**Kick-off: ball screw linear slide module, 100 mm stroke**

Builders of small assembly and test machines keep asking us for a ready-made single axis that positions a tool or presses a part home. They now build their own and lose days aligning it. We will sell them a motorised ball screw slide module, bolted down and plugged in. Expect 1,500 a year, at a mid-market price.

**Performance**
- Stroke 100 mm; payload 25 kg, lying and centred on the carriage.
- Thrust 471 N rated and 850 N peak, both ways. Full thrust is for short, slow pressing strokes; most moves are light.
- 100 mm/s empty, 80 mm/s with the payload.
- Lightly loaded, it returns to a position within 0.1 mm from either side.
- Some customers stand it upright with 15 kg and fit their own braked motor.
- Driving into either end by mistake, or stalling on a workpiece, must not damage it.

**Room**
- At most 330 x 65 x 80 mm (length, width, height), without the free cable, and 2 kg.
- A flat tooling plate may overhang the carriage by 50 mm at each end through the whole stroke.

**Interfaces**
- Foot 40 mm wide, on a flat machine plate. Customers fasten it from below with their drop-in slot-6 nuts, in two rows 20 mm apart.
- Tooling: four M4 on a 30 mm square.
- Motor face NEMA 23: 47.14 mm hole square, 38.1 mm pilot.
- The cabinet supplies 24 V, 4 A and a two-phase step-and-direction driver at 3 A. The cable must unplug at the module.
- Customers add limit switches on M3 screws, anywhere along the stroke.

**Environment**
Clean, dry indoor machines, 10 to 40 °C, no chips or coolant.

**Making**
We have the usual machine shop: turning, milling, grinding, sawing, sheet metal and assembly. Local suppliers cast, mould, extrude, forge, heat-treat and coat, and the trade stocks standard motion components.

**Design reasoning**

## What the thrust asks of the drive

The payload weighs 245 N and rests on the guide. The screw sees the process force, and a mistake sets the worst steady load: a stall at full motor current.

With a 4 mm lead and 90% efficiency:

- Rated: 471 × 0.004 / (2π × 0.9) = 0.33 N m.
- Peak: 850 N takes 0.60 N m.
- Stall with a 0.9 N m motor: 0.9 × 2π × 0.9 / 0.004 = 1,270 N. The structure is sized for this, both ways.
- 100 mm/s is 1,500 rpm; 80 mm/s is 1,200 rpm.

The driver and the motor face call for a NEMA 23 stepper. A 54 mm long one with 0.9 N m holding torque covers the peak with a third to spare at standstill.

## Fitting it under 80 mm

| Choice | Taken | Rejected, and why |
|---|---|---|
| Motor position | In line, through a jaw coupling | Beside the base with a belt: 40 + 56.4 = 96 mm wide, limit 65 |
| Guide height | Rail sunk in a channel, seat 13 mm above the floor | Rail on top of the 24 mm base: the axis rises 11 mm and the motor's top reaches 82 mm |
| Guide | One 12 mm profile rail, long block | Two 10 mm shafts held at their ends: each sags 123 × 160³ / (48 × 210,000 × 491) = 0.10 mm at mid-span if simply supported |
| Lead | 4 mm | 10 mm: the peak needs 1.5 N m. 2 mm: 3,000 rpm, where a stepper on 24 V has little torque left |
| Screw bearings | Fixed pair at the drive end, floating idle end | One angular bearing at each end, preloaded across the frame: see below |
| Base material | Aluminium | Steel: about 105 cm³ × 5.15 g/cm³ adds 0.54 kg, giving 2.3 kg |

The guide block's top is 26 mm above the floor. The nut and the metal under it put the screw's axis at 43 mm. The tooling face is at 59 mm, so an overhanging plate passes the end plate by 2 mm, the bearing support by 1.5 mm and the 30 mm coupling by 1 mm.

Between end plate and support lie 160 mm: the 58 mm carriage, 100 mm of stroke and 1 mm beyond it at each end.

## Keeping the screw free of play in a warm frame

Aluminium outgrows steel by 11 × 10⁻⁶ × 160 × 10 = 0.018 mm for each 10 K. A light preload presses a small angular contact bearing in by only a few thousandths, so a preload closed through the frame would come and go with the temperature.

Two 708A-2RS bearings therefore stand back to back in the support, on the two sides of a 1 mm lip. A locknut clamps their inner rings, with a ground spacer between, to the screw's shoulder. The spacer is picked for 35 N. The lip takes a stall at 1,270 / (π × 22 × 1) = 18 MPa in shear and 6 × 18.4 × 0.75 / 1² = 83 MPa in bending; 6061-T6 yields at about 240 MPa. At the idle end the journal slides in a 608-2RS, with 1 mm of float against 0.05 mm of growth over 30 K.

Bearings, lip and locknut take 18 mm, but only 14.5 mm lie between the support's front face and the coupling. The screw's hub is counterbored to cover the locknut, and still grips 9 mm of the shaft.

## Holding the support upright

Thrust acts 30 mm above the support's sole: 14 N m rated, 38 N m at a stall. Against thrust toward the idle end the two M4 screws have a lever of only 4.2 mm, and alone would need 9.1 kN; I estimate their clamp at 7 kN. A foot runs back under the coupling to an M3 screw 32 mm from the front face and takes the rest, (38 − 7 × 4.2) / 31.7 = 0.27 kN. A gap in the base's ribs, 9.1 mm for the 9 mm support, keys it along the axis.

## Lining up nut, screw and motor

Guide and support both sit at fixed heights. A close pilot for the nut would turn any mismatch into a side load whenever the carriage nears the support. The nut's 21.98 mm body therefore has a 22.4 mm bore, and is screwed fast while a gauge in the rail's seat holds the journal at the height of the support's bore. Support and end plate are then set to the screw. The coupling's spider takes up what remains toward the motor.

## Pieces and how they are made

| Piece | Material | Process, and what it asks |
|---|---|---|
| Base | 6063-T6 | Extruded, 324 m a year; slots and screw ports come from the die, and seat and floor are milled together |
| End plate, motor plate | 6061-T6, black anodised | Milled from flat bar; bores and dowel holes in one set-up |
| Bearing support | 6061-T6, black anodised | Sliced from an L extrusion, then milled; from a solid block about four fifths would become chips |
| Carriage | 6061-T6, black anodised | Milled from flat bar in three set-ups |
| Spacer | 11SMnPb30 | Turned, faces ground, sorted in grades |

Bought: 12 x 4 ball screw (C7) with a slim flange made to order, rail and block, bearings, coupling, motor, and a rubber buffer on the nut's flange. The buffer stands 0.8 mm proud of the carriage and meets the support first.

## Cable and switches

No cable moves. One four-core cable plugs into a keyed socket under the motor's rear and pulls out backward. Side slots in the base hold M3 square nuts for switches; the carriage has two M4 holes a side for flags.

## Assembly and service

1. Slide in the square nuts, press in the dowels and screw down the rail.
2. Screw the carriage to its block on the bench, because the nut will cover two of those screws. Slide both onto the rail.
3. Feed in screw and nut from the motor side. Set the nut to the gauge, tighten it and stick on the buffer.
4. Push the carriage back, lower in the support with its front bearing, bring the carriage forward so that the journal enters and centres it, and screw it down.
5. Add spacer, rear bearing with retaining compound, and locknut.
6. Set the end plate with the carriage run up to it.
7. Fit the coupling and clamp the screw's hub against the locknut. Add motor plate and motor, then clamp the motor's hub and plug in the cable.

With its hub unclamped, the motor comes off from the rear, then its plate, which frees the spider. The support's M4 screws are reached only from below, so replacing the fixed bearings means unbolting the module.

## Check against the brief

| Target | Verdict |
|---|---|
| Stroke 100 mm | Met: 101.2 mm between stops, only 0.2 mm of it spare before the buffer |
| 25 kg lying | Met for a centred load: 245 N on a 3.72 kN guide |
| 471 / 850 N | To be tested: 0.33 / 0.60 N m against 0.9 N m holding; running torque must be measured |
| 100 / 80 mm/s on 24 V | To be tested, with the draw on the 4 A supply; the motor's 3 A matches the driver |
| Return within 0.1 mm | To be tested; a full step is 0.02 mm |
| 15 kg upright | To be tested with the braked motor; the weight needs 0.10 N m |
| Stall or overrun | Not met at the idle end; the rest is to be tested. A stall puts 1,270 × 42.4 / 9.9 = 5.4 kN on the end plate's two M4 screws, of some 7 kN clamp. The idle end stops metal on metal: at 1,500 rpm the turning parts hold about 0.4 J, a blow of √(2 × 0.4 × 471 / 0.00007) = 2.3 kN, which by the same lever puts some 10 kN on those screws, more than their clamp. A buffer must be added there |
| 330 x 65 x 80 mm | Met: 294 x 56.4 x 71.3 mm, plug included |
| 2 kg | Estimated 1.8 kg, to be weighed |
| 50 mm overhang | Met: 56.8 mm to the motor plate at the buffer stop |
| Foot, tooling, motor face, plug, switches | Met: 40 mm wide, grooves 20 mm apart; four M4 on 30 mm; 47.14 mm square, 38.2 mm bore for the pilot; keyed M9; M3 slots along the whole base |
| 10 to 40 °C | Met for the screw's growth: 0.05 mm in 1 mm of float |
| Mid-market price | Not costed; needs quotes for 1,500 a year |

Weak spots still open:

- **Fixed bearings.** With an estimated 3.3 kN rating and an axial factor of 0.76, continuous 471 N counts as 0.358 kN and gives (3.3 / 0.358)³ = 783 million turns. What an overrun at full speed does to them is still to be tested.
- **Give under load.** I estimate 0.07 mm at rated thrust.
- **Tool force above the screw.** 850 N at the tooling face puts 850 × 0.016 = 13.6 N m on the single block; its moment rating is to be confirmed.
- **No brake.** The screw runs back without power, so an upright slide must have its braked motor on before it is loaded.
- **Mounting grooves.** The support's screw heads interrupt them.

design.py (build123d, millimetres) builds the pieces and their assembly, and ends with product, the parts list, where each made piece names the folder of its shop programs. Its other words: bodies: what moves as one, the first standing still; joins: how the copies of a body hold; joints: a tree, each at 0 in the pose drawn; stops: copies that meet at the end of a range; couples: gears, screws, belts and cables; cables: drawn only; order: each copy with the way it comes from, and how far; show: about six seconds of the product at work; carries: the load of its use; yearly: how many are made in a year; spec: the ratings, loads, sizes and flows of such a product; aside: pushed off its place meanwhile; drives: what moves each axis; tools: tool points with their payload; unit: two parts of one bought reducer or screw. Part 1 of 2:

FILE: design.py
"""Ball screw linear slide module: 40 mm base, 100 mm stroke, screw 12 x 4, NEMA 23 stepper.

x runs from the end plate's outer face toward the motor, z is up, and y = 0 is the plane of symmetry.
"""
import math

from build123d import *


# ---- layout
AXIS_Z = 43  # screw and motor above the floor
STROKE, OVERTRAVEL = 100, 1  # end plate and support each lie this far beyond the stroke
TRAVEL = 78  # the carriage stands this far from the end plate
PLATE_W = 42  # end plate, support and carriage
PLATE_LIFT = 0.3  # both plates stay off the bench, so that the base alone is bolted down on it
EDGE = 0.3  # edge break and lead-in
CORNER = 0.5  # corners of end plate and carriage
DRILL_POINT = 118

# ---- screws: pitch, tap drill, clearance hole, counterbore; head diameter, head height, key
PITCH = {3: 0.5, 4: 0.7}
TAP_DRILL = {3: 2.5, 4: 3.3}
CLEARANCE = {3: 3.4, 4: 4.5}
COUNTERBORE = {3: 6.5, 4: 7.4}
CAP_HEAD = {3: (5.5, 3, 2.5), 4: (7, 4, 3)}  # ISO 4762
HEAD_SINK = 4.2  # depth of the counterbores in the plates
DOWEL_D, DOWEL_L = 3, 8  # ISO 2338
DOWEL_PITCH, DOWEL_Z, DOWEL_IN = 20, 9.5, 4.5
DOWEL_TIGHT, DOWEL_SLIP = 2.97, 3.03  # reamed in the base and in the motor plate
DOWEL_SET = 3.4  # drilled in the end plate, which is set in line with the screw
DOWEL_HOLE = 5  # depth in base and end plate

# ---- base
BASE_L, BASE_W, BASE_H = 216, 40, 24
BASE_R = 0.5
CHANNEL_W, SEAT_Z = 28, 13
SEAT_PLAY = 0.1  # of rail, guide block and support in their seats
RIB_W, RIB_H = 17, 2  # over the two ribs that locate the rail
LANE_PITCH, PAD_W = (CHANNEL_W + RIB_W) / 2, 4.5  # the floor beside the ribs is skimmed for the support
PORT_PITCH, PORT_Z = 33, 10.5  # screw ports
PORT_THREAD = 13  # tapped M4 at both ends
SIDE_SLOT_Z, SIDE_SLOT_OPEN = 17.5, 3.5
SIDE_SLOT_LIP, SIDE_SLOT_H, SIDE_SLOT_DEEP = 1, 5.8, 2.2  # for DIN 562 M3 nuts
FLOOR_SLOT_PITCH = 20  # two grooves for drop-in nuts of slot 6 profiles
FLOOR_SLOT_OPEN, FLOOR_SLOT_LIP, FLOOR_SLOT_W, FLOOR_SLOT_DEEP, FLOOR_SLOT_FLANK = 6.2, 1.8, 11, 6, 2.5
VOID_W = 5  # hollow under the rail
SQUARE_NUT, SQUARE_NUT_T, SQUARE_NUT_STEP = 5.5, 1.8, 6.8
SQUARE_NUT_IDLE, SQUARE_NUT_MOTOR = 4, 3  # from the base's ends to the first nut

# ---- end plate
END_H, END_T = 57, 9
END_SUNK = 0.5  # the idle bearing lies this far behind the inner face

# ---- carriage
CARRIAGE_L, CARRIAGE_TOP, CARRIAGE_UNDER = 58, 16, 18  # from the screw's axis; a load that overhangs the top passes end plate, support and coupling
CARRIAGE_OPENING = 19
LOAD_PITCH = 30  # four M4 for the load
FLAG_PITCH, FLAG_Z = 40, 10  # two M4 a side for switch flags
LOAD_THREAD, LOAD_DRILL, FLAG_THREAD, FLAG_DRILL = 7, 8.5, 5.5, 7  # their depths
BLOCK_GRIP = 3  # metal under the heads of the block screws
NUT_SEAT, NUT_BORE_L = 22.4, 37  # clear of the nut's body, so that the nut can be set to the support's height
NUT_SUNK, NUT_ROOM = 0.2, 0.2  # the nut's flange lies in a pocket, with room all round
NUT_THREAD, NUT_DRILL, POCKET_R = 6, 6.8, 3.5

# ---- bearing support
SUPPORT_T, SUPPORT_TOP, SUPPORT_R = 9, 14.5, 2
SUPPORT_ROOM = 0.5  # beside the tongue; the ribs key its front and rear faces
BOSS_D, BOSS_H = 26, 5  # houses the rear bearing, between the support and the coupling
FOOT_L, FOOT_SCREW = 36.5, 32  # from the support's front face
FOOT_W, FOOT_H = 11.8, 6  # 0.15 of room a side in the rail's seat lets the support settle on the screw's axis
SUPPORT_THREAD, SUPPORT_DRILL = 11, 12.5  # two M4 from below
SUPPORT_HEAD_Z = 6.5  # their heads' seat in the base

# ---- motor plate
MOUNT_W, MOUNT_H, MOUNT_T, MOUNT_R = 56, 71, 10, 3
MOUNT_OPENING = 24
NEMA23_PITCH, NEMA23_PILOT = 47.14, 38.1
PILOT_BORE, PILOT_DEEP = 38.2, 2
NEMA17_PITCH = 31

# ---- ball bearings 8 x 22 x 7: 708A-2RS in the support, 608-2RS in the end plate, 608 in the motor
BEARING_BORE, BEARING_D, BEARING_W = 8, 22, 7
BEARING_INNER, BEARING_OUTER, BEARING_BALL, BEARING_BALLS = 12.1, 17.6, 4, 7
CONTACT_ANGLE, ANGULAR_BALLS, RACEWAY_R = 30, 8, 2.08  # of the 708A
INNER_SHOULDER, OUTER_SHOULDER, OUTER_RELIEF = 13.2, 16.8, 18.7  # its two high shoulders and the low one
SEAL_D = 19.6
SEAL_T, SEAL_SUNK = 0.7, 0.2

# ---- the screw's bearings: two angular contact bearings stand back to back in the support, one on each side of its lip, and a
# locknut clamps their inner rings to the screw's shoulder. Each takes the thrust of one direction. The idle end floats.
LIP_OPENING = 14.5
LIP_T = 1  # between the outer rings in the support
BEARING_SEAT = 21.98  # N7: the idle and the front outer ring are pressed to their lips
REAR_SEAT = 22.04  # F8: the rear outer ring slides in, centres itself on its balls, and is bonded there
# The spacer between the inner rings is ground, sorted in grades of 0.002, and picked for its pair to give a light preload of 35 N.
SPACER_D, SPACER_BORE = 12, 8.1
LOCKNUT_PITCH, LOCKNUT_AF, LOCKNUT_T = 1, 12, 3  # GB/T 808 M8 x 1
LOCK_THREAD = 4.5  # on the drive journal; it runs out under the rear inner ring
IDLE_FLOAT = 1  # between the idle bearing and the screw's shoulder

# ---- ball screw 12 x 4, right hand
SCREW_D, LEAD = 12, 4
GROOVE_R, IDLE_JOURNAL, CENTRE_D = 1.25, 8.5, 3.2
BALL_D, BALL_CIRCLE = 2.38, 12.3
DRIVE_D, DRIVE_L = 6.35, 10.5
JOURNAL_D = 7.99  # g6 at both ends: the pair is clamped, and the idle journal slides in its ring
NUT_D, NUT_L, NUT_BORE = 21.98, 35, 12.6  # the body is ground to 22 g6
FLANGE_D, FLANGE_FLATS, FLANGE_T = 38, 24, 6  # made to order: the stock flange, 42 x 30, would not sink into the carriage
FLANGE_CIRCLE, FLANGE_ANGLE, FLANGE_BORE, FLANGE_SINK = 30, 15, 6, 3.2
WIPER_D, WIPER_T = 16.5, 2.5
DEFLECTOR_D, DEFLECTOR_ARC, FIRST_CIRCUIT, LOADED_BALLS = 8, 80, -17, 13
GREASE_AT, GREASE_D, GREASE_L, GREASE_WAY = (10, 9), 3, 3, 1.6
BUFFER_BORE, BUFFER_D, BUFFER_T = 20, 24, 1  # rubber washer on the flange: it spares the pair the blow of an overrun

# ---- profile rail, miniature 12 with a long block
RAIL_W, RAIL_H, RAIL_GAP = 12, 8, 0.5
RAIL_PITCH, RAIL_FIRST, RAIL_HOLES = 25, 23, 6  # the first hole from the base's end
RAIL_HOLE, RAIL_BORE, RAIL_SINK = 3.5, 6, 4.5
TRACK_Y, TRACK_Z, RETURN_Y = 6.2, 5.4, 10.8
BLOCK_W, BLOCK_TOP, BLOCK_UNDER, BLOCK_L, BLOCK_CAP, BLOCK_SEAL = 27, 13, 3, 32.4, 5, 1.5
BLOCK_PITCH = 20
BLOCK_THREAD, BLOCK_BALLS = 3.5, 31
CAP_SCREW_D, CAP_SCREW_L, CAP_SCREWS = 1.6, 10, (12, 10.2)  # pitch and height of the end caps' screws

# ---- jaw coupling
COUPLING_D, COUPLING_L, HUB_L = 30, 40, 14.5
COUPLING_GAP = 1.5  # to the motor plate
JAW_L, JAW_ANGLE, SPIDER_T, SPIDER_D = 10.2, 47, 10.4, 29.7
CLAMP_OFFSET, CLAMP_Z = 10, 7
CLAMP_SEAT = 2.5  # the clamp screw's head turns inside the hub's outline
JAW_BORE, SPIDER_BORE, SLIT = 14, 7, 1
RECESS_D, RECESS_ROOM, RECESS_LEAD_IN = 14.5, 0.5, 1  # the screw's hub covers the locknut, and clears the rear bearing and the thread's end
SLIT_ANGLE = 135

# ---- stepper motor, NEMA 23
MOTOR_W, MOTOR_L, MOTOR_R = 56.4, 54, 3.5
MOTOR_FLANGE, MOTOR_CAP, MOTOR_HOLE, PILOT_H = 5, 10, 5, 1.6
NOTCH_AT, NOTCH_R, NOTCH_EDGE = 18.2, 4.5, 1.5
TIE_PITCH, TIE_SINK, TIE_NOTCH, TIE_L = (50, 32), 2.8, 7.2, 48
SHAFT_L = 25  # the long shaft: it fills 13.5 of its hub's 14.5
SHAFT_FLAT, SHAFT_FLAT_L, SHAFT_COLLAR = 5.8, 15, 11
ROTOR_D, ROTOR_TEETH, AIR_GAP, TOOTH_W, TOOTH_H = 32, 50, 0.1, 0.9, 0.8
MAGNET_D, MAGNET_T = 28, 3
POLES, POLE_W, SHOE_R, SHOE_ANGLE, YOKE_R = 8, 6, 18, 36, 23.5
INSULATION, COIL_T, COIL_FROM, COIL_TO = 0.5, 3, 18.6, 22.4
CAP_ROOM_D, CAP_ROOM, CAP_BOSS = 49, 6.5, 26
FRONT_BEARING, REAR_BEARING, WAVE_WASHER = 1.5, 45, 0.8  # behind the flange's face
BOARD_T, BOARD_R, BOARD_ANGLE, PAD_R, PAD_PITCH = 1, (14.5, 23), 100, 18, 2.5
LABEL_SIZE, LABEL_AT, LABEL_R, LABEL_T = (30, 20.5), 37, 2.5, 0.1
ELBOW_AT, ELBOW_D, ELBOW_DROP, ELBOW_L, ELBOW_NUT = 46.5, 13, 8, 12.5, 6  # the cable's elbow under the rear cap, and its cap nut
SOCKET_THREAD, SOCKET_PITCH, SOCKET_WALL, SOCKET_ROOM, LEAD_EXIT = 9, 0.5, 1.5, 9.6, 8.5  # keyed four-pole connector M9
PLUG_D, PLUG_KEY, PLUG_PLAY = 6.6, 0.8, 0.05  # a short plug that comes with the motor
PIN_D, PIN_TAIL, PIN_TIP, PIN_CIRCLE, PIN_ANGLE, CONTACT_D, CONTACT_L = 1, 3, 2.5, 3.6, 18, 1.4, 3.5
CABLE_D, CORE_D = 4.8, 1.2
CABLE_RUN = [(311, 16, 5, 80), (318, 42, 2.5, 65), (348, 64, 2.5, 10), (392, 64, 2.5, -3), (418, 60, 2.5, -18)]  # x, y, z and heading

# ---- places that follow from the sizes
BASE_X = END_T
SPAN = STROKE + 2 * OVERTRAVEL + CARRIAGE_L
SUPPORT_X = BASE_X + SPAN
MOUNT_X = BASE_X + BASE_L
MOTOR_X = MOUNT_X + MOUNT_T
CARRIAGE_X = BASE_X + TRAVEL + CARRIAGE_L / 2
NUT_POCKET = FLANGE_T + NUT_SUNK
NUT_X = CARRIAGE_X + CARRIAGE_L / 2 - NUT_POCKET
COUPLING_X = MOUNT_X - COUPLING_GAP - COUPLING_L
IDLE_X = BASE_X - END_SUNK  # the idle bearing's inner face
SCREW_X = IDLE_X + IDLE_FLOAT  # the screw's idle shoulder
THREAD_L = SUPPORT_X - SCREW_X
PAIR_L = 2 * BEARING_W + LIP_T
JOURNAL_L = PAIR_L + LOCKNUT_T
LOCKNUT_X = SUPPORT_X + PAIR_L
RECESS_L = LOCKNUT_X + LOCKNUT_T - COUPLING_X  # the hub stops on the locknut
REAR_SEAT_L = SUPPORT_T + BOSS_H - BEARING_W - LIP_T
SPACER_L = LIP_T  # the middle grade
RAIL_L = SPAN - 2 * RAIL_GAP
RIB_GAP = SUPPORT_T + SEAT_PLAY
RIB_GAP_X = SPAN + SUPPORT_T - RIB_GAP / 2  # its middle, from the base's end
IDLE_STOP, MOTOR_STOP = -TRAVEL, SPAN - CARRIAGE_L - TRAVEL  # from where the carriage stands
BUFFER_STOP = MOTOR_STOP + NUT_SUNK - BUFFER_T
BALL_PITCH_R = (BEARING_BORE + BEARING_D) / 4
SEAT_DROP = AXIS_Z - SEAT_Z  # from the screw's axis down to the rail's seat
BLOCK_DROP = SEAT_DROP - BLOCK_TOP  # and to the top of the guide block
WING_DROP = AXIS_Z - BASE_H - SUPPORT_ROOM  # and to the support's shoulders
TONGUE_W = CHANNEL_W - 2 * SUPPORT_ROOM
STACK_L = MOTOR_L - 2 * MOTOR_CAP
BOARD_AT = MOTOR_L - MOTOR_CAP + CAP_ROOM - BOARD_T
ELBOW_X, ELBOW_Z = MOTOR_X + ELBOW_AT, AXIS_Z - MOTOR_W / 2
PLUG_L = ELBOW_L - SOCKET_WALL
CUP_L = (STACK_L - MAGNET_T) / 2 - 0.5
RAIL_XS = [RAIL_FIRST + k * RAIL_PITCH for k in range(RAIL_HOLES)]  # from the base's end
NUT_HOLES = [(u * FLANGE_CIRCLE / 2 * math.cos(math.radians(FLANGE_ANGLE)), v * FLANGE_CIRCLE / 2 * math.sin(math.radians(FLANGE_ANGLE))) for u in (-1, 1) for v in (-1, 1)]
PINS = sorted((PIN_CIRCLE / 2 * math.cos(math.radians(a)), PIN_CIRCLE / 2 * math.sin(math.radians(a))) for a in range(PIN_ANGLE, 360, 90))
CIRCUITS = [(90 + 120 * k, FIRST_CIRCUIT + 4 / 3 * LEAD * k) for k in range(3)]  # angle and place of each deflector

UP = (Align.CENTER, Align.CENTER, Align.MIN)
DOWN = (Align.CENTER, Align.CENTER, Align.MAX)


def pair(pitch, v=0):
    return [(-pitch / 2, v), (pitch / 2, v)]


def four(across, along=None):
    return pair(across, -(along or across) / 2) + pair(across, (along or across) / 2)


def motor_side(x, z=0):
    """A face across the axis that looks toward the motor."""
    return Plane(origin=(x, 0, z), x_dir=(0, 1, 0), z_dir=(1, 0, 0))


def idle_side(x, z=0):
    """A face across the axis that looks toward the idle end."""
    return Plane(origin=(x, 0, z), x_dir=(0, -1, 0), z_dir=(-1, 0, 0))


def underside(x, z):
    return Plane(origin=(x, 0, z), x_dir=(0, 1, 0), z_dir=(0, 0, -1))


def topside(x, z):
    return Plane(origin=(x, 0, z), x_dir=(0, 1, 0), z_dir=(0, 0, 1))


def point_length(d):
    return d / 2 / math.tan(math.radians(DRILL_POINT / 2))


def stepped_hole(*steps, point=False, lead_in=EDGE):
    """A hole down from z = 0 in steps of (diameter, depth), with a chamfered mouth."""
    r = steps[0][0] / 2
    outline, top = [(0, 0), (r + lead_in, 0)] if lead_in else [(0, 0)], lead_in
    for d, depth in steps:
        outline += [(d / 2, -top), (d / 2, -depth)]
        top = depth
    outline.append((0, -top - point * point_length(steps[-1][0])))
    with BuildPart() as hole:
        with BuildSketch(Plane.XZ):
            Polygon(*outline[::-1], align=None)
        revolve(axis=Axis.Z)
    return hole.part


def tapped_hole(m, thread, drilled, point=True):
    return stepped_hole((m, thread), (TAP_DRILL[m], drilled), point=point)


def turned(*outline):
    """A solid turned about z from its (radius, z) outline."""
    with BuildPart() as body:
        with BuildSketch(Plane.XZ):
            Polygon(*outline, align=None)
        revolve(axis=Axis.Z)
    return body.part


def sector(radius, angle):
    """A slice of a disc, centred on +x."""
    with BuildSketch() as slice_:
        with BuildLine():
            arc = CenterArc((0, 0), radius, -angle / 2, angle)
            Polyline(arc @ 1, (0, 0), arc @ 0)
        make_face()
    return slice_.sketch


# ================================================================ pieces that the maker makes

def base_section(seat_stock=0):
    """The extrusion. As it comes from the die, it has stock in the rail's seat and on the floor beside the ribs."""
    with BuildSketch() as section:
        Rectangle(BASE_W, BASE_H, align=(Align.CENTER, Align.MIN))
        with Locations((0, SEAT_Z)):
            Rectangle(CHANNEL_W, BASE_H, align=(Align.CENTER, Align.MIN), mode=Mode.SUBTRACT)
        corners = section.vertices().group_by(Axis.Y)
        fillet(corners[0] + corners[-1], BASE_R)
        with Locations((0, SEAT_Z)):  # ribs, and the rail's seat between them
            Rectangle(RIB_W, RIB_H, align=(Align.CENTER, Align.MIN))
        with Locations((0, SEAT_Z + seat_stock)):
            Rectangle(RAIL_W + SEAT_PLAY - 2 * seat_stock, RIB_H, align=(Align.CENTER, Align.MIN), mode=Mode.SUBTRACT)
        chamfer(section.vertices().filter_by(lambda v: abs(v.X) < RAIL_W / 2 + SEAT_PLAY).group_by(Axis.Y)[-1], EDGE + seat_stock)  # lead-in for rail and foot
        if seat_stock:
            with Locations(*pair(LANE_PITCH, SEAT_Z)):
                Rectangle(PAD_W, seat_stock, align=(Align.CENTER, Align.MIN))
        with Locations(*pair(BASE_W, SIDE_SLOT_Z)):  # side slots
            Rectangle(2 * (SIDE_SLOT_LIP + SIDE_SLOT_DEEP), SIDE_SLOT_OPEN, mode=Mode.SUBTRACT)
        with Locations(*pair(BASE_W - 2 * SIDE_SLOT_LIP - SIDE_SLOT_DEEP, SIDE_SLOT_Z)):
            Rectangle(SIDE_SLOT_DEEP, SIDE_SLOT_H, mode=Mode.SUBTRACT)
        half = [(FLOOR_SLOT_OPEN / 2, 0), (FLOOR_SLOT_OPEN / 2, FLOOR_SLOT_LIP), (FLOOR_SLOT_W / 2, FLOOR_SLOT_LIP),
                (FLOOR_SLOT_W / 2, FLOOR_SLOT_DEEP - FLOOR_SLOT_FLANK), (FLOOR_SLOT_W / 2 - FLOOR_SLOT_FLANK, FLOOR_SLOT_DEEP)]
        with Locations(*pair(FLOOR_SLOT_PITCH)):  # mounting slots
            Polygon(*half, *[(-y, z) for y, z in half[::-1]], align=None, mode=Mode.SUBTRACT)
        with Locations((0, FLOOR_SLOT_LIP)):
            RectangleRounded(VOID_W, FLOOR_SLOT_DEEP - FLOOR_SLOT_LIP, BASE_R, align=(Align.CENTER, Align.MIN), mode=Mode.SUBTRACT)
        with Locations(*pair(PORT_PITCH, PORT_Z)):
            Circle(TAP_DRILL[4] / 2, mode=Mode.SUBTRACT)
    return section.sketch


def make_base():
    """Origin: the middle of the underside at the idle end."""
    with BuildPart() as base:
        extrude(Plane.YZ * base_section(), BASE_L, dir=(1, 0, 0))
        with Locations((RIB_GAP_X, 0, SEAT_Z)):  # the support's gap in the ribs; its flanks take the thrust
            Box(RIB_GAP, CHANNEL_W, RIB_H, align=UP, mode=Mode.SUBTRACT)
        rib_tops = base.edges().filter_by_position(Axis.Z, SEAT_Z + RIB_H - EDGE, SEAT_Z + RIB_H + EDGE)
        chamfer(rib_tops.filter_by(Axis.Y).filter_by_position(Axis.X, RIB_GAP_X - RIB_GAP, RIB_GAP_X + RIB_GAP), EDGE)  # lead-in for the tongue
        with Locations(*[(x, 0, SEAT_Z) for x in (*RAIL_XS, SPAN + FOOT_SCREW)]):
            add(stepped_hole((3, SEAT_Z - FLOOR_SLOT_DEEP)), mode=Mode.SUBTRACT)
        with Locations(underside(SPAN + SUPPORT_T / 2, 0)), Locations(*pair(FLOOR_SLOT_PITCH)):
            CounterBoreHole(CLEARANCE[4] / 2, COUNTERBORE[4] / 2, SUPPORT_HEAD_Z, SEAT_Z)
        with Locations(idle_side(0), motor_side(BASE_L)):
            with Locations(*pair(PORT_PITCH, PORT_Z)):
                add(stepped_hole((4, PORT_THREAD)), mode=Mode.SUBTRACT)
            with Locations(*pair(DOWEL_PITCH, DOWEL_Z)):
                add(stepped_hole((DOWEL_TIGHT, DOWEL_HOLE), point=True), mode=Mode.SUBTRACT)
    return base.part


def make_end_plate():
    """Origin: on the floor, under the middle of the outer face."""
    with BuildPart() as plate:
        with BuildSketch(motor_side(0, PLATE_LIFT)):
            RectangleRounded(PLATE_W, END_H - PLATE_LIFT, CORNER, align=(Align.CENTER, Align.MIN))
        extrude(amount=END_T)
        chamfer(plate.faces().filter_by(Axis.X).edges(), EDGE)
        with Locations(motor_side(END_T, AXIS_Z)):  # seat of the idle bearing, N7
            add(stepped_hole((BEARING_SEAT, BEARING_W + END_SUNK)), mode=Mode.SUBTRACT)
        with Locations(motor_side(END_T, DOWEL_Z)), Locations(*pair(DOWEL_PITCH)):
            add(stepped_hole((DOWEL_SET, DOWEL_HOLE), point=True), mode=Mode.SUBTRACT)
        with Locations(idle_side(0, AXIS_Z)):
            add(stepped_hole((LIP_OPENING, END_T)), mode=Mode.SUBTRACT)
        with Locations(idle_side(0, PORT_Z)), Locations(*pair(PORT_PITCH)):
            CounterBoreHole(CLEARANCE[4] / 2, COUNTERBORE[4] / 2, HEAD_SINK)
    return plate.part


def make_motor_plate():
    """Origin: on the floor, under the middle of the face on the base."""
    with BuildPart() as plate:
        with BuildSketch(motor_side(0, PLATE_LIFT)):
            RectangleRounded(MOUNT_W, MOUNT_H - PLATE_LIFT, MOUNT_R, align=(Align.CENTER, Align.MIN))
        extrude(amount=MOUNT_T)
        chamfer(plate.faces().filter_by(Axis.X).edges(), EDGE)
        with Locations(motor_side(MOUNT_T, AXIS_Z)):  # NEMA 23 face
            add(stepped_hole((PILOT_BORE, PILOT_DEEP)), mode=Mode.SUBTRACT)
            with Locations(*four(NEMA23_PITCH)):
                add(stepped_hole((4, MOUNT_T)), mode=Mode.SUBTRACT)
        with Locations(motor_side(MOUNT_T, PORT_Z)), Locations(*pair(PORT_PITCH)):
            CounterBoreHole(CLEARANCE[4] / 2, COUNTERBORE[4] / 2, HEAD_SINK)
        with Locations(idle_side(0, AXIS_Z)):
            add(stepped_hole((MOUNT_OPENING, MOUNT_T)), mode=Mode.SUBTRACT)
            with Locations(*four(NEMA17_PITCH)):  # spare holes for a NEMA 17 motor
                CounterBoreHole(CLEARANCE[3] / 2, COUNTERBORE[3] / 2, HEAD_SINK)
        with Locations(idle_side(0, DOWEL_Z)), Locations(*pair(DOWEL_PITCH)):
            add(stepped_hole((DOWEL_SLIP, MOUNT_T)), mode=Mode.SUBTRACT)
    return plate.part


def make_support():
    """Origin: on the screw's axis, in the face toward the carriage."""
    with BuildPart() as support:
        with BuildSketch(Plane.YZ) as outline:
            with Locations((0, -SEAT_DROP)):
                Rectangle(PLATE_W, SEAT_DROP + SUPPORT_TOP, align=(Align.CENTER, Align.MIN))
            fillet(outline.vertices().group_by(Axis.Y)[-1], SUPPORT_R)
        extrude(amount=SUPPORT_T)
        chamfer(support.faces().filter_by(Axis.X).edges().filter_by_position(Axis.Z, 1 - SEAT_DROP, SUPPORT_TOP), EDGE)
        with Locations(*[(SUPPORT_T / 2, y, -WING_DROP) for y, _ in pair(PLATE_W)]):  # the tongue goes down into the channel
            Box(SUPPORT_T, PLATE_W - TONGUE_W, SEAT_DROP, align=DOWN, mode=Mode.SUBTRACT)
        with Locations((FOOT_L / 2, 0, -SEAT_DROP)):  # the foot lies in the rail's seat
            Box(FOOT_L, FOOT_W, FOOT_H, align=UP)
        chamfer(support.faces().sort_by(Axis.Z)[0].edges(), EDGE)  # lead-in all round the sole
        with BuildSketch(motor_side(SUPPORT_T)):
            Circle(BOSS_D / 2)
        extrude(amount=BOSS_H)
        chamfer(support.edges().filter_by(GeomType.CIRCLE).sort_by(Axis.X)[-1], EDGE)
        with Locations(idle_side(0)):  # seat of the front bearing, N7
            add(stepped_hole((BEARING_SEAT, BEARING_W)), mode=Mode.SUBTRACT)
        with Locations(motor_side(SUPPORT_T + BOSS_H)):  # seat of the rear bearing, F8, and the opening in the lip
            add(stepped_hole((REAR_SEAT, REAR_SEAT_L), (LIP_OPENING, SUPPORT_T + BOSS_H)), mode=Mode.SUBTRACT)
        with Locations(underside(SUPPORT_T / 2, -SEAT_DROP)), Locations(*pair(FLOOR_SLOT_PITCH)):
            add(tapped_hole(4, SUPPORT_THREAD, SUPPORT_DRILL), mode=Mode.SUBTRACT)
        with Locations((FOOT_SCREW, 0, FOOT_H - SEAT_DROP)):
            Hole(CLEARANCE[3] / 2, FOOT_H)
    return support.part


def make_carriage():
    """Origin: on the screw's axis, at mid length."""
    with BuildPart() as carriage:
        with BuildSketch(Plane.XY.offset(-CARRIAGE_UNDER)):
            RectangleRounded(CARRIAGE_L, PLATE_W, CORNER)
        extrude(amount=CARRIAGE_UNDER + CARRIAGE_TOP)
        with Locations((0, 0, -BLOCK_DROP)):  # seat of the miniature 12 guide block
            Box(CARRIAGE_L, BLOCK_W + SEAT_PLAY, CARRIAGE_UNDER, align=DOWN, mode=Mode.SUBTRACT)
        levels = carriage.edges().group_by(Axis.Z)
        chamfer(levels[0] + levels[-1], EDGE)
        with Locations(topside(0, CARRIAGE_TOP)):
            with Locations(*four(BLOCK_PITCH)):
                CounterBoreHole(CLEARANCE[3] / 2, COUNTERBORE[3] / 2, CARRIAGE_TOP + BLOCK_DROP - BLOCK_GRIP)
            with Locations(*four(LOAD_PITCH)):
                add(tapped_hole(4, LOAD_THREAD, LOAD_DRILL), mode=Mode.SUBTRACT)
        for side in (-1, 1):
            with Locations(Plane(origin=(0, side * PLATE_W / 2, FLAG_Z), x_dir=(1, 0, 0), z_dir=(0, side, 0))), Locations(*pair(FLAG_PITCH)):
                add(tapped_hole(4, FLAG_THREAD, FLAG_DRILL), mode=Mode.SUBTRACT)
        with BuildSketch(motor_side(CARRIAGE_L / 2)) as pocket:
            Circle(FLANGE_D / 2 + NUT_ROOM)
            Rectangle(PLATE_W, FLANGE_FLATS + 2 * NUT_ROOM, mode=Mode.INTERSECT)
            fillet(pocket.vertices().filter_by(lambda v: abs(v.Y) > 1), POCKET_R)
        extrude(amount=-NUT_POCKET, mode=Mode.SUBTRACT)
        chamfer(carriage.faces().sort_by(Axis.X)[-1].inner_wires().edges(), EDGE)
        with Locations(motor_side(CARRIAGE_L / 2 - NUT_POCKET)):  # room for the nut's body
            add(stepped_hole((NUT_SEAT, NUT_BORE_L - NUT_POCKET), (CARRIAGE_OPENING, CARRIAGE_L)), mode=Mode.SUBTRACT)
            with Locations(*NUT_HOLES):
                add(tapped_hole(3, NUT_THREAD, NUT_DRILL), mode=Mode.SUBTRACT)
    return carriage.part


def make_spacer():
    with BuildPart() as spacer:
        Cylinder(SPACER_D / 2, SPACER_L, align=UP)
        chamfer(spacer.edges().filter_by(GeomType.CIRCLE), EDGE)
        with Locations((0, 0, SPACER_L)):
            add(stepped_hole((SPACER_BORE, SPACER_L)), mode=Mode.SUBTRACT)
    return spacer.part


# ================================================================ ball screw and nut

def groove_turn():
    """One turn of the ball track, which crosses +x at z = 0."""
    with BuildPart() as turn:
        with BuildLine():
            Helix(LEAD, LEAD, BALL_CIRCLE / 2)
        with BuildSketch(Plane.XZ):
            with Locations((BALL_CIRCLE / 2, 0)):
                Circle(GROOVE_R)
        sweep(is_frenet=True)
    return turn.part


def make_ball_screw():
    """Origin: the shoulder at the idle end; the drive end points to +z."""
    r, hub = JOURNAL_D / 2, THREAD_L + JOURNAL_L
    with BuildPart() as screw:
        Cylinder(SCREW_D / 2, THREAD_L, align=UP, rotation=(0, 0, 90))
        with Locations(*[(0, 0, k * LEAD) for k in range(-1, int(THREAD_L / LEAD) + 2)]):
            add(groove_turn(), mode=Mode.SUBTRACT)
        add(turned((0, CENTRE_D - IDLE_JOURNAL), (CENTRE_D / 2, -IDLE_JOURNAL), (r - 0.5, -IDLE_JOURNAL), (r, 0.5 - IDLE_JOURNAL), (r, 0), (0, 0)))
        add(turned((0, THREAD_L), (r, THREAD_L), (r, hub - EDGE), (r - EDGE, hub),
                   (DRIVE_D / 2, hub), (DRIVE_D / 2, hub + DRIVE_L - 0.5), (DRIVE_D / 2 - 0.5, hub + DRIVE_L), (0, hub + DRIVE_L)))
    return screw.part


def deflector_places():
    """Each deflector's +z points out of the nut, and its y lies along the screw."""
    return [Location((0, 0, z), (0, 0, angle)) * Location(Plane.YZ) for angle, z in CIRCUITS]


def make_ball_nut():
    """Origin: the face of the flange that seats; the flange lies above it, the flats face along y."""
    tail = FLANGE_T - NUT_L
    with BuildPart() as nut:
        with BuildSketch() as flange:
            Circle(FLANGE_D / 2)
            Rectangle(FLANGE_D, FLANGE_FLATS, mode=Mode.INTERSECT)
            fillet(flange.vertices().filter_by(lambda v: abs(v.Y) > 1), POCKET_R - NUT_ROOM)
        extrude(amount=FLANGE_T)
        add(turned((0, tail), (NUT_D / 2 - 0.8, tail), (NUT_D / 2, tail + 0.8), (NUT_D / 2, 0), (0, 0)))
        Cylinder(NUT_BORE / 2, 2 * NUT_L, rotation=(0, 0, 90), mode=Mode.SUBTRACT)
        with Locations(*[(0, 0, k * LEAD) for k in range(tail // LEAD, FLANGE_T // LEAD + 1)]):
            add(groove_turn(), mode=Mode.SUBTRACT)
        with Locations((0, 0, FLANGE_T), (0, 0, tail)):  # seats of the wipers
            Cylinder(WIPER_D / 2, 2 * WIPER_T, mode=Mode.SUBTRACT)
        with Locations(*deflector_places()):
            Cylinder(DEFLECTOR_D / 2, NUT_D, align=UP, mode=Mode.SUBTRACT)
        with Locations((0, 0, FLANGE_T)):
            with Locations(*NUT_HOLES):
                CounterBoreHole(CLEARANCE[3] / 2, FLANGE_BORE / 2, FLANGE_SINK, FLANGE_T)
            with Locations(GREASE_AT):
                CounterBoreHole(GREASE_WAY / 2, GREASE_D / 2, GREASE_L, FLANGE_T - 1)  # the plug seats on the step
        with Locations(Location((0, 0, FLANGE_T - GREASE_L - 1), (0, 0, math.degrees(math.atan2(GREASE_AT[1], GREASE_AT[0])))) * Location(Plane.YZ)):
            Cylinder(GREASE_WAY / 2 - 0.1, math.hypot(*GREASE_AT), align=UP, mode=Mode.SUBTRACT)  # grease way to the balls
    return nut.part


def make_nut_balls():
    """Three one-turn circuits: the loaded balls, and three that cross the crest under each deflector."""
    def spot(radius, angle, z):
        return radius * math.cos(math.radians(angle)), radius * math.sin(math.radians(angle)), z
    step = (360 - DEFLECTOR_ARC) / (LOADED_BALLS - 1)
    with BuildPart() as balls:
        for angle, z in CIRCUITS:
            turns = [DEFLECTOR_ARC / 2 + k * step for k in range(LOADED_BALLS)]
            loaded = [spot(BALL_CIRCLE / 2, angle + t, z + LEAD * (t - 180) / 360) for t in turns]
            crossing = [spot(SCREW_D / 2 + GROOVE_R, angle + k * DEFLECTOR_ARC / 4, z - k * LEAD / 5) for k in (-1, 0, 1)]
            with Locations(*loaded, *crossing):
                Sphere(BALL_D / 2)
    return balls.part


def make_deflector():
    with BuildPart() as deflector:
        with BuildSketch(Plane.XZ):
            Circle(NUT_D / 2 - 0.1)
            Circle(BALL_CIRCLE / 2 + GROOVE_R + 0.05, mode=Mode.SUBTRACT)
        extrude(amount=DEFLECTOR_D, both=True)
        Cylinder(DEFLECTOR_D / 2, NUT_D, align=UP, mode=Mode.INTERSECT)
        Box(2 * DEFLECTOR_D, 2 * GROOVE_R + 0.1, SCREW_D / 2 + 2 * GROOVE_R, align=UP, rotation=(0, 0, -18), mode=Mode.SUBTRACT)  # return channel
    return deflector.part


def make_wiper():
    return turned((SCREW_D / 2 + 0.05, 0), (WIPER_D / 2, 0), (WIPER_D / 2, WIPER_T), (SCREW_D / 2 + 0.05, WIPER_T))


def make_buffer():
    return turned((BUFFER_BORE / 2, 0), (BUFFER_D / 2, 0), (BUFFER_D / 2, BUFFER_T), (BUFFER_BORE / 2, BUFFER_T))


def make_grease_plug():
    with BuildPart() as plug:
        Cylinder(GREASE_D / 2, GREASE_L, align=DOWN)
        with BuildSketch():
            RegularPolygon(GREASE_D / 4, 6, major_radius=False)
        extrude(amount=-GREASE_L / 2, mode=Mode.SUBTRACT)
    return plug.part


# ================================================================ profile rail and guide block

def rail_section(play=0):
    with BuildSketch() as section:
        Rectangle(RAIL_W + 2 * play, RAIL_H + play, align=(Align.CENTER, Align.MIN))
        chamfer(section.vertices(), EDGE)
        with Locations(*pair(2 * TRACK_Y, TRACK_Z)):
            Circle(BALL_D / 2 + 0.02 - play, mode=Mode.SUBTRACT)
    return section.sketch


def make_rail():
    """Origin: the underside, above the base's idle end."""
    with BuildPart() as rail:
        extrude(Plane.YZ.offset(RAIL_GAP) * rail_section(), RAIL_L, dir=(1, 0, 0))
        with Locations(*[(x, 0, RAIL_H) for x in RAIL_XS]):
            add(stepped_hole((RAIL_BORE, RAIL_SINK), (RAIL_HOLE, RAIL_H)), mode=Mode.SUBTRACT)
    return rail.part


def block_section(inset=0):
    """The block across the rail, with ridges that reach into the rail's tracks."""
    with BuildSketch() as section:
        with Locations((0, BLOCK_UNDER)):
            Rectangle(BLOCK_W - 2 * inset, BLOCK_TOP - BLOCK_UNDER - inset, align=(Align.CENTER, Align.MIN))
        chamfer(section.vertices(), EDGE)
        add(rail_section(0.05), mode=Mode.SUBTRACT)
    return section.sketch


def make_block():
    """Origin: on the rail's underside, below the block's middle."""
    with BuildPart() as block:
        with BuildSketch(Plane.YZ):
            add(block_section())
            with Locations(*pair(2 * TRACK_Y, TRACK_Z), *pair(2 * RETURN_Y, TRACK_Z)):
                Circle(GROOVE_R, mode=Mode.SUBTRACT)
        extrude(amount=BLOCK_L / 2, both=True)
        with Locations((0, 0, BLOCK_TOP)), Locations(*four(BLOCK_PITCH)):
            Hole(3 / 2, BLOCK_THREAD)
        with Locations(motor_side(BLOCK_L / 2), idle_side(-BLOCK_L / 2)), Locations(*pair(*CAP_SCREWS)):
            Hole(CAP_SCREW_D / 2, CAP_SCREW_L / 2)
    return block.part


def make_block_cap():
    """Turns the balls round; origin on the block's end."""
    with BuildPart() as cap:
        extrude(Plane.YZ * block_section(EDGE), BLOCK_CAP, dir=(1, 0, 0))
        with Locations(*[(0, y, TRACK_Z) for y, _ in pair(TRACK_Y + RETURN_Y)]):
            Torus((RETURN_Y - TRACK_Y) / 2, GROOVE_R + 0.05, rotation=(0, 0, 180), mode=Mode.SUBTRACT)
        with Locations(motor_side(BLOCK_CAP)), Locations(*pair(*CAP_SCREWS)):
            Hole(CAP_SCREW_D / 2 + 0.1)
    return cap.part


def make_block_seal():
    with BuildPart() as seal:
        extrude(Plane.YZ * block_section(2 * EDGE), BLOCK_SEAL, dir=(1, 0, 0))
        with Locations(motor_side(BLOCK_SEAL)), Locations(*pair(*CAP_SCREWS)):
            Hole(CAP_SCREW_D / 2 + 0.1)
    return seal.part


def make_block_cap_screw():
    with BuildPart() as screw:
        Cylinder(CAP_SCREW_D, 1, align=UP)
        fillet(screw.edges().sort_by(Axis.Z)[-1], 0.6)
        with Locations((0, 0, 1)):
            Box(2 * CAP_SCREW_D, 0.4, 0.5, align=DOWN, mode=Mode.SUBTRACT)
        Cylinder(CAP_SCREW_D / 2, CAP_SCREW_L, align=DOWN)
    return screw.part


def make_block_balls():
    circuit = SlotCenterToCenter(BLOCK_L, RETURN_Y - TRACK_Y).wire()
    with BuildPart() as balls:
        with Locations(*[(0, y, TRACK_Z) for y, _ in pair(TRACK_Y + RETURN_Y)]):
            with Locations(*[circuit @ (k / BLOCK_BALLS) for k in range(BLOCK_BALLS)]):
                Sphere(BALL_D / 2)
    return balls.part


# ================================================================ ball bearings, standing on z = 0

def raceway():
    with BuildPart() as race:
        with Locations((0, 0, BEARING_W / 2)):
            Torus(BALL_PITCH_R, BEARING_BALL / 2 + 0.02)
    return race.part


def make_outer_ring():
    with BuildPart() as ring:
        Cylinder(BEARING_D / 2, BEARING_W, align=UP)
        chamfer(ring.edges().filter_by(GeomType.CIRCLE), EDGE)
        Hole(BEARING_OUTER / 2)
        with Locations((0, 0, 0), (0, 0, BEARING_W)):  # seats of the seals
            Cylinder(SEAL_D / 2, 2 * (SEAL_SUNK + SEAL_T), mode=Mode.SUBTRACT)
        add(raceway(), mode=Mode.SUBTRACT)
    return ring.part


def make_inner_ring():
    with BuildPart() as ring:
        Cylinder(BEARING_INNER / 2, BEARING_W, align=UP)
        Hole(BEARING_BORE / 2)
        chamfer(ring.edges().filter_by(GeomType.CIRCLE).group_by(SortBy.RADIUS)[0], EDGE)
        add(raceway(), mode=Mode.SUBTRACT)
    return ring.part


def angular_raceway(way):
    """The track of the inner ring (1) or the outer ring (-1), which touches the balls at the contact angle."""
    shift, angle = way * (RACEWAY_R - BEARING_BALL / 2), math.radians(CONTACT_ANGLE)
    with BuildPart() as race:
        with Locations((0, 0, BEARING_W / 2 - shift * math.sin(angle))):
            Torus(BALL_PITCH_R + shift * math.cos(angle), RACEWAY_R)
    return race.part


def make_angular_outer_ring():
    """Its high shoulder lies at z = 0, toward the support's lip."""
    with BuildPart() as ring:
        Cylinder(BEARING_D / 2, BEARING_W, align=UP)
        chamfer(ring.edges().filter_by(GeomType.CIRCLE), EDGE)
        with Locations((0, 0, BEARING_W)):
            CounterBoreHole(OUTER_SHOULDER / 2, OUTER_RELIEF / 2, BEARING_W / 2)
        with Locations((0, 0, 0), (0, 0, BEARING_W)):  # seats of the seals
            Cylinder(SEAL_D / 2, 2 * (SEAL_SUNK + SEAL_T), mode=Mode.SUBTRACT)
        add(angular_raceway(-1), mode=Mode.SUBTRACT)
    return ring.part


def make_angular_inner_ring():
    """Its high shoulder lies at the top, toward the screw's shoulder or the locknut."""
    with BuildPart() as ring:
        Cylinder(BEARING_INNER / 2, BEARING_W, align=UP)
        with Locations((0, 0, BEARING_W / 2)):
            Cylinder(INNER_SHOULDER / 2, BEARING_W / 2 - SEAL_T - 2 * SEAL_SUNK, align=UP)
        Hole(BEARING_BORE / 2)
        chamfer(ring.edges().filter_by(GeomType.CIRCLE).group_by(SortBy.RADIUS)[0], EDGE)
        add(angular_raceway(1), mode=Mode.SUBTRACT)
    return ring.part


def make_bearing_balls(count):
    with BuildPart() as balls:
        with BuildSketch(Plane.XY.offset(BEARING_W / 2)):
            Circle(BALL_PITCH_R + 0.7)
            Circle(BALL_PITCH_R - 0.7, mode=Mode.SUBTRACT)
        extrude(amount=0.4, both=True)
        with Locations((0, 0, BEARING_W / 2)), PolarLocations(BALL_PITCH_R, count):
            Sphere(BEARING_BALL / 2)
    return balls.part


def make_bearing_seal():
    return turned((BEARING_INNER / 2 + 0.04, 0), (SEAL_D / 2, 0), (SEAL_D / 2, SEAL_T), (BEARING_INNER / 2 + 0.04, SEAL_T))


# ================================================================ jaw coupling

def make_hub():
    """Origin: the outer face. The slit lies along +x, the jaws along y."""
    with BuildPart() as hub:
        Cylinder(COUPLING_D / 2, HUB_L, align=UP)
        chamfer(hub.edges().sort_by(Axis.Z)[0], 0.5)
        chamfer(hub.edges().sort_by(Axis.Z)[-1], EDGE)  # it runs on under the jaws as a fine groove
        with BuildSketch(Plane.XY.offset(HUB_L)):
            with PolarLocations(0, 2, start_angle=90):
                add(sector(COUPLING_D / 2, JAW_ANGLE))
            Circle(JAW_BORE / 2, mode=Mode.SUBTRACT)
        extrude(amount=JAW_L)
        with Locations(underside(0, 0)):
            add(stepped_hole((DRIVE_D, HUB_L)), mode=Mode.SUBTRACT)
        Box(COUPLING_D, SLIT, HUB_L, align=(Align.MIN, Align.CENTER, Align.MIN), mode=Mode.SUBTRACT)
        with Locations(Location((CLAMP_OFFSET, COUPLING_D / 2, CLAMP_Z), (-90, 0, 0))):
            add(stepped_hole((COUNTERBORE[4], COUPLING_D / 2 - CLAMP_SEAT), (CLEARANCE[4], COUPLING_D / 2), (4, COUPLING_D), lead_in=0), mode=Mode.SUBTRACT)
    return hub.part


def make_recessed_hub():
    """The screw's hub. Clamped against the locknut, it keeps that from backing off."""
    with BuildPart() as hub:
        add(make_hub())
        with Locations(underside(0, 0)):
            add(stepped_hole((BEARING_D + 2 * RECESS_ROOM, RECESS_L - LOCKNUT_T + RECESS_ROOM), (RECESS_D, RECESS_L)), mode=Mode.SUBTRACT)
        with Locations(underside(0, RECESS_L)):
            add(stepped_hole((DRIVE_D, HUB_L - RECESS_L), lead_in=RECESS_LEAD_IN), mode=Mode.SUBTRACT)
    return hub.part


def make_spider():
    """Origin: its middle. The ring keeps the hubs apart."""
    with BuildPart() as spider:
        with BuildSketch():
            with PolarLocations(0, 4):
                add(sector(SPIDER_D / 2, 90 - JAW_ANGLE))
        extrude(amount=SPIDER_T / 2, both=True)
        Cylinder(JAW_BORE / 2 - 0.2, COUPLING_L - 2 * HUB_L)
        Hole(SPIDER_BORE / 2)
    return spider.part


# ================================================================ stepper motor: flange face on z = 0, shaft to +z, cable at -y

def motor_section():
    """The case behind the flange, notched at the corners for the mounting screws."""
    with BuildSketch() as section:
        Rectangle(MOTOR_W, 2 * NOTCH_AT)
        Rectangle(2 * NOTCH_AT, MOTOR_W)
        corners = section.vertices().group_by(lambda v: round(math.hypot(v.X, v.Y)))
        fillet(corners[0], NOTCH_R)
        chamfer(corners[-1], NOTCH_EDGE)
    return section.sketch


def make_motor_front():
    with BuildPart() as cap:
        with BuildSketch():
            RectangleRounded(MOTOR_W, MOTOR_W, MOTOR_R)
        extrude(amount=-MOTOR_FLANGE)
        chamfer(cap.faces().filter_by(Axis.Z).edges(), EDGE)
        extrude(Plane.XY.offset(-MOTOR_CAP) * motor_section(), MOTOR_CAP - MOTOR_FLANGE + EDGE, dir=(0, 0, 1))
        chamfer(cap.faces().sort_by(Axis.Z)[0].edges(), EDGE / 2)
        add(turned((0, 0), (NEMA23_PILOT / 2, 0), (NEMA23_PILOT / 2, PILOT_H - EDGE), (NEMA23_PILOT / 2 - EDGE, PILOT_H), (0, PILOT_H)))
        with BuildSketch(Plane.XY.offset(-MOTOR_CAP)):  # room for the coil ends
            Circle(CAP_ROOM_D / 2)
            Circle(CAP_BOSS / 2, mode=Mode.SUBTRACT)
        extrude(amount=MOTOR_CAP - MOTOR_FLANGE, mode=Mode.SUBTRACT)
        with Locations(underside(0, -MOTOR_CAP)):
            add(stepped_hole((BEARING_D, MOTOR_CAP - FRONT_BEARING), (SEAL_D, MOTOR_CAP - FRONT_BEARING + 0.5), (DRIVE_D + 0.2, MOTOR_L)), mode=Mode.SUBTRACT)
        with Locations(*four(NEMA23_PITCH)):
            Hole(MOTOR_HOLE / 2)
        with Locations(*four(*TIE_PITCH)):
            Hole(3.2 / 2)
        with BuildSketch():  # the tie screws' heads lie in notches that open to the sides
            with Locations(*four(MOTOR_W, TIE_PITCH[1])):
                SlotCenterToCenter(MOTOR_W - TIE_PITCH[0], TIE_NOTCH)
        extrude(amount=-TIE_SINK, mode=Mode.SUBTRACT)
    return cap.part


def make_motor_stator():
    bore = ROTOR_D / 2 + AIR_GAP
    with BuildPart() as stator:
        with BuildSketch(Plane.XY.offset(-MOTOR_CAP)):
            add(motor_section())
            RegularPolygon(YOKE_R, POLES, major_radius=False, rotation=180 / POLES, mode=Mode.SUBTRACT)
            with PolarLocations((bore + YOKE_R) / 2 + 0.5, POLES):
                Rectangle(YOKE_R - bore, POLE_W)
            with PolarLocations(0, POLES):
                add(sector(SHOE_R, SHOE_ANGLE))
            Circle(bore, mode=Mode.SUBTRACT)
            with PolarLocations(0, POLES), PolarLocations(bore, 4, -1.5 * 360 / ROTOR_TEETH, 4 * 360 / ROTOR_TEETH):  # five teeth a pole
                Rectangle(2 * TOOTH_H, TOOTH_W, mode=Mode.SUBTRACT)
            with Locations(*four(*TIE_PITCH)):
                Circle(3.2 / 2, mode=Mode.SUBTRACT)
        extrude(amount=-STACK_L)
    return stator.part

def make_motor_rear():
    with BuildPart() as cap:
        extrude(Plane.XY.offset(-MOTOR_L) * motor_section(), MOTOR_CAP, dir=(0, 0, 1))
        chamfer(cap.faces().sort_by(Axis.Z)[0].edges(), 2 * EDGE)
        chamfer(cap.faces().sort_by(Axis.Z)[-1].edges(), EDGE / 2)
        with BuildSketch(Plane.XY.offset(MOTOR_CAP - MOTOR_L)):  # room for the coil ends and the lead board
            Circle(CAP_ROOM_D / 2)
            Circle(CAP_BOSS / 2, mode=Mode.SUBTRACT)
        extrude(amount=-CAP_ROOM, mode=Mode.SUBTRACT)
        with Locations((0, 0, MOTOR_CAP - MOTOR_L)):
            Hole(BEARING_D / 2, REAR_BEARING + BEARING_W + WAVE_WASHER - MOTOR_L + MOTOR_CAP)
            with Locations(*four(*TIE_PITCH)):
                Hole(3 / 2, MOTOR_CAP - 1.5)
        with Locations((0, -MOTOR_W / 2, MOTOR_CAP - MOTOR_L)):  # where the leads come in
            Box(LEAD_EXIT, MOTOR_W - CAP_ROOM_D + 2, CAP_ROOM - BOARD_T, align=DOWN, mode=Mode.SUBTRACT)
    return cap.part


def pole_wrap(r0, r1, inside, outside):
    """A band round the pole on +x, from radius r0 to r1, between two distances from the iron."""
    with BuildPart() as band:
        with BuildSketch(Plane.YZ.offset(r0)):
            RectangleRounded(POLE_W + 2 * outside, STACK_L + 2 * outside, outside)
            if inside:
                RectangleRounded(POLE_W + 2 * inside, STACK_L + 2 * inside, inside, mode=Mode.SUBTRACT)
            else:
                Rectangle(POLE_W, STACK_L, mode=Mode.SUBTRACT)
        extrude(amount=r1 - r0)
    return band.part


def make_motor_insulator():
    """One of two halves; origin at the middle of the stack."""
    with BuildPart() as insulator:
        with PolarLocations(0, POLES):
            add(pole_wrap(COIL_FROM - INSULATION, COIL_TO, 0, INSULATION))
            add(pole_wrap(COIL_FROM - INSULATION, COIL_FROM, 0, INSULATION + COIL_T))
        split(bisect_by=Plane.XY.offset(INSULATION))
        with BuildSketch(Plane.XY.offset(STACK_L / 2)):
            Circle(CAP_ROOM_D / 2)
            RegularPolygon(COIL_TO, POLES, major_radius=False, rotation=180 / POLES, mode=Mode.SUBTRACT)
            Circle(CAP_ROOM_D / 2, mode=Mode.INTERSECT)
        extrude(amount=INSULATION + COIL_T)
    return insulator.part


def make_motor_coil():
    return pole_wrap(COIL_FROM, COIL_TO, INSULATION, INSULATION + COIL_T)


def make_motor_shaft():
    r, collar, end = BEARING_BORE / 2, SHAFT_COLLAR / 2, -REAR_BEARING - BEARING_W
    front, cups = -FRONT_BEARING - BEARING_W, -MOTOR_L / 2 + MAGNET_T / 2 + CUP_L
    with BuildPart() as shaft:
        add(turned((0, end), (r, end), (r, -REAR_BEARING), (collar, -REAR_BEARING), (collar, -MOTOR_L - cups), (r, -MOTOR_L - cups), (r, cups), (collar, cups), (collar, front), (r, front),
                   (r, -FRONT_BEARING), (DRIVE_D / 2, -FRONT_BEARING), (DRIVE_D / 2, SHAFT_L - 0.4), (DRIVE_D / 2 - 0.4, SHAFT_L), (0, SHAFT_L)))
        with Locations((0, SHAFT_FLAT - DRIVE_D / 2, SHAFT_L)):
            Box(DRIVE_D, DRIVE_D, SHAFT_FLAT_L, align=(Align.CENTER, Align.MIN, Align.MAX), mode=Mode.SUBTRACT)
    return shaft.part


def make_rotor_cup():
    with BuildPart() as cup:
        with BuildSketch():
            Circle(ROTOR_D / 2)
            with PolarLocations(ROTOR_D / 2, ROTOR_TEETH):
                Rectangle(2 * TOOTH_H, TOOTH_W, mode=Mode.SUBTRACT)
            Circle(BEARING_BORE / 2, mode=Mode.SUBTRACT)
        extrude(amount=CUP_L)
    return cup.part


def make_rotor_magnet():
    return turned((BEARING_BORE / 2, 0), (MAGNET_D / 2, 0), (MAGNET_D / 2, MAGNET_T), (BEARING_BORE / 2, MAGNET_T))


def make_wave_washer():
    return turned((BEARING_OUTER / 2, 0), (BEARING_D / 2 - 0.2, 0), (BEARING_D / 2 - 0.2, WAVE_WASHER), (BEARING_OUTER / 2, WAVE_WASHER))


def make_lead_board():
    """Joins the eight coils into two phases; four pads take the leads from the socket."""
    with BuildPart() as board:
        with BuildSketch():
            add(sector(BOARD_R[1], BOARD_ANGLE), rotation=-90)
            Circle(BOARD_R[0], mode=Mode.SUBTRACT)
            with Locations((0, -PAD_R)), GridLocations(PAD_PITCH, 1, 4, 1):
                Circle(0.5, mode=Mode.SUBTRACT)
        extrude(amount=-BOARD_T)
    return board.part


def make_tie_screw():
    with BuildPart() as screw:
        Cylinder(5.6 / 2, 2.4, align=UP)  # ISO 7045 M3
        fillet(screw.edges().sort_by(Axis.Z)[-1], 1.3)
        with Locations((0, 0, 2.4)), PolarLocations(0, 2, angular_range=180):
            Box(3, 0.7, 1.5, align=DOWN, mode=Mode.SUBTRACT)
        Cylinder(3 / 2, TIE_L, align=DOWN)
    return screw.part


def make_label():
    with BuildPart() as label:
        with BuildSketch():
            RectangleRounded(*LABEL_SIZE, LABEL_R)
        extrude(amount=LABEL_T)
    return label.part


def plug_section(play=0):
    with BuildSketch() as section:
        Circle(PLUG_D / 2 + play)
        with Locations((0, -PLUG_D / 2)):  # keyway
            Rectangle(PLUG_KEY - 2 * play, 2 * (PLUG_KEY - play), mode=Mode.SUBTRACT)
    return section.sketch


def make_socket():
    """Elbow socket. Origin: its seat under the motor; the plug goes in from +x."""
    mouth = motor_side(0, -ELBOW_DROP)
    with BuildPart() as socket:
        Cylinder(ELBOW_D / 2, ELBOW_DROP + ELBOW_D / 2 - 1, align=DOWN)
        fillet(socket.edges().sort_by(Axis.Z)[0], ELBOW_D / 4)
        Hole(SOCKET_ROOM / 2, ELBOW_DROP + PLUG_D / 2)  # room for the leads
        with BuildSketch(mouth.offset(-SOCKET_WALL)):
            Circle(SOCKET_THREAD / 2)
        extrude(amount=SOCKET_WALL + PLUG_L)
        extrude(mouth * plug_section(PLUG_PLAY), PLUG_L, dir=(1, 0, 0), mode=Mode.SUBTRACT)
        with Locations(mouth), Locations(*PINS):
            Hole(PIN_D / 2, SOCKET_WALL)
    return socket.part


def make_socket_pin():
    with BuildPart() as pin:
        with Locations((0, 0, -PIN_TAIL)):
            Cylinder(PIN_D / 2, PIN_TAIL + PIN_TIP, align=UP)
        chamfer(pin.edges().sort_by(Axis.Z)[-1], EDGE)
    return pin.part


def make_plug():
    """Moulded onto the sheath, which it grips. Origin: its face; the cable leaves along +z."""
    with BuildPart() as plug:
        extrude(plug_section(), PLUG_L)
        chamfer(plug.faces().sort_by(Axis.Z)[0].edges(), EDGE / 2)
        with Locations((0, 0, PLUG_L)):
            Hole(CABLE_D / 2, PLUG_L - CONTACT_L)
        with Locations((0, 0, CONTACT_L)), Locations(*PINS):
            Hole(CONTACT_D / 2, CONTACT_L)
    return plug.part


def make_plug_contact():
    with BuildPart() as contact:
        Cylinder(CONTACT_D / 2, CONTACT_L, align=UP)
        Hole(PIN_D / 2, PIN_TIP + 0.5)
    return contact.part


def make_plug_nut():
    """Origin: the inside of its end wall, which bears on the plug."""
    with BuildPart() as nut:
        with BuildSketch(Plane.XY.offset(SOCKET_WALL)) as hexagon:
            RegularPolygon(ELBOW_D / 2, 6)
            fillet(hexagon.vertices(), 2)
        extrude(amount=-ELBOW_NUT)
        chamfer(nut.faces().sort_by(Axis.Z)[-1].edges(), 1)
        Cylinder(SOCKET_THREAD / 2, ELBOW_NUT, align=DOWN, mode=Mode.SUBTRACT)
        Hole(CABLE_D / 2 + 0.1)
    return nut.part


# ================================================================ fasteners

def make_cap_screw(m, length):
    head, tall, key = CAP_HEAD[m]
    with BuildPart() as screw:
        add(turned((0, -length), (0.38 * m, -length), (m / 2, 0.12 * m - length), (m / 2, 0), (head / 2, 0), (head / 2, 0.9 * tall), (0.45 * head, tall), (0, tall)))
        with BuildSketch(Plane.XY.offset(tall)):
            RegularPolygon(key / 2, 6, major_radius=False)
        extrude(amount=-0.55 * tall, mode=Mode.SUBTRACT)
    return screw.part


def make_button_screw(length):
    """ISO 7380 M3."""
    with BuildPart() as screw:
        with BuildSketch(Plane.XZ):
            with BuildLine():
                Polyline((1.2, 1.65), (0, 1.65), (0, -length), (1.15, -length), (1.5, 0.35 - length), (1.5, 0), (2.85, 0), (2.85, 0.25))
                RadiusArc((2.85, 0.25), (1.2, 1.65), -3)
            make_face()
        revolve(axis=Axis.Z)
        with BuildSketch(Plane.XY.offset(1.65)):
            RegularPolygon(1, 6, major_radius=False)
        extrude(amount=-1.1, mode=Mode.SUBTRACT)
    return screw.part


def make_dowel():
    with BuildPart() as pin:
        Cylinder(DOWEL_D / 2, DOWEL_L, align=UP)
        chamfer(pin.edges().filter_by(GeomType.CIRCLE), EDGE)
    return pin.part


def make_square_nut():
    with BuildPart() as nut:
        Box(SQUARE_NUT, SQUARE_NUT, SQUARE_NUT_T, align=UP)
        with Locations((0, 0, SQUARE_NUT_T)):
            add(stepped_hole((3, SQUARE_NUT_T), lead_in=0.2), mode=Mode.SUBTRACT)
    return nut.part


def make_locknut():
    with BuildPart() as nut:
        with BuildSketch():
            hexagon = RegularPolygon(LOCKNUT_AF / 2, 6, major_radius=False)
        extrude(amount=LOCKNUT_T)
        face, corner = LOCKNUT_AF / 2 - EDGE / 2, hexagon.radius - EDGE / 2  # its faces are chamfered, so that it bears on the inner ring alone
        rise = (corner - face) * math.tan(math.radians(30))
        add(turned((0, 0), (face, 0), (corner, rise), (corner, LOCKNUT_T - rise), (face, LOCKNUT_T), (0, LOCKNUT_T)), mode=Mode.INTERSECT)
        Hole(BEARING_BORE / 2)
    return nut.part


def at(plane, spots=((0, 0),)):
    return [Location(plane) * Location(spot) for spot in spots]


def about_axis(x, angle, way=1):
    return Location(Plane(origin=(x, 0, AXIS_Z), x_dir=(0, -math.sin(math.radians(angle)), math.cos(math.radians(angle))), z_dir=(way, 0, 0)))


def in_side_slot(x, side):
    z = SIDE_SLOT_Z - (SIDE_SLOT_H - SQUARE_NUT) / 2
    return Location(Plane(origin=(x, side * (BASE_W / 2 - SIDE_SLOT_LIP - SQUARE_NUT_T), z), x_dir=(1, 0, 0), z_dir=(0, side, 0)))


if __name__ == "__main__":
    m3x6, m3x8, m3x10 = (make_cap_screw(3, length) for length in (6, 8, 10))
    m4x12, m4x14, m4x16 = (make_cap_screw(4, length) for length in (12, 14, 16))
    dowel, square_nut = make_dowel(), make_square_nut()
    outer, inner, balls, seal = make_outer_ring(), make_inner_ring(), make_bearing_balls(BEARING_BALLS), make_bearing_seal()
    angular_outer, angular_inner, angular_balls = make_angular_outer_ring(), make_angular_inner_ring(), make_bearing_balls(ANGULAR_BALLS)
    deflector, wiper, block_cap, block_seal = make_deflector(), make_wiper(), make_block_cap(), make_block_seal()
    cap_screw, pin, contact = make_block_cap_screw(), make_socket_pin(), make_plug_contact()
    insulator, coil, cup, tie_screw = make_motor_insulator(), make_motor_coil(), make_rotor_cup(), make_tie_screw()

    block = Location((CARRIAGE_X, 0, SEAT_Z))
    block_ends = [block * Rot(0, 0, turn) * Pos(BLOCK_L / 2, 0, 0) for turn in (0, 180)]
    nut = Location(motor_side(NUT_X, AXIS_Z))
    screw = Location(motor_side(SCREW_X, AXIS_Z)) * Rot(0, 0, -360 * (NUT_X - SCREW_X) / LEAD)  # its track lines up with the nut's
    idle = Location(motor_side(IDLE_X - BEARING_W, AXIS_Z))
    fixed = [Location(idle_side(SUPPORT_X + BEARING_W, AXIS_Z)), Location(motor_side(SUPPORT_X + BEARING_W + LIP_T, AXIS_Z))]
    seal_seats = [Pos(0, 0, SEAL_SUNK), Pos(0, 0, BEARING_W - SEAL_SUNK - SEAL_T)]
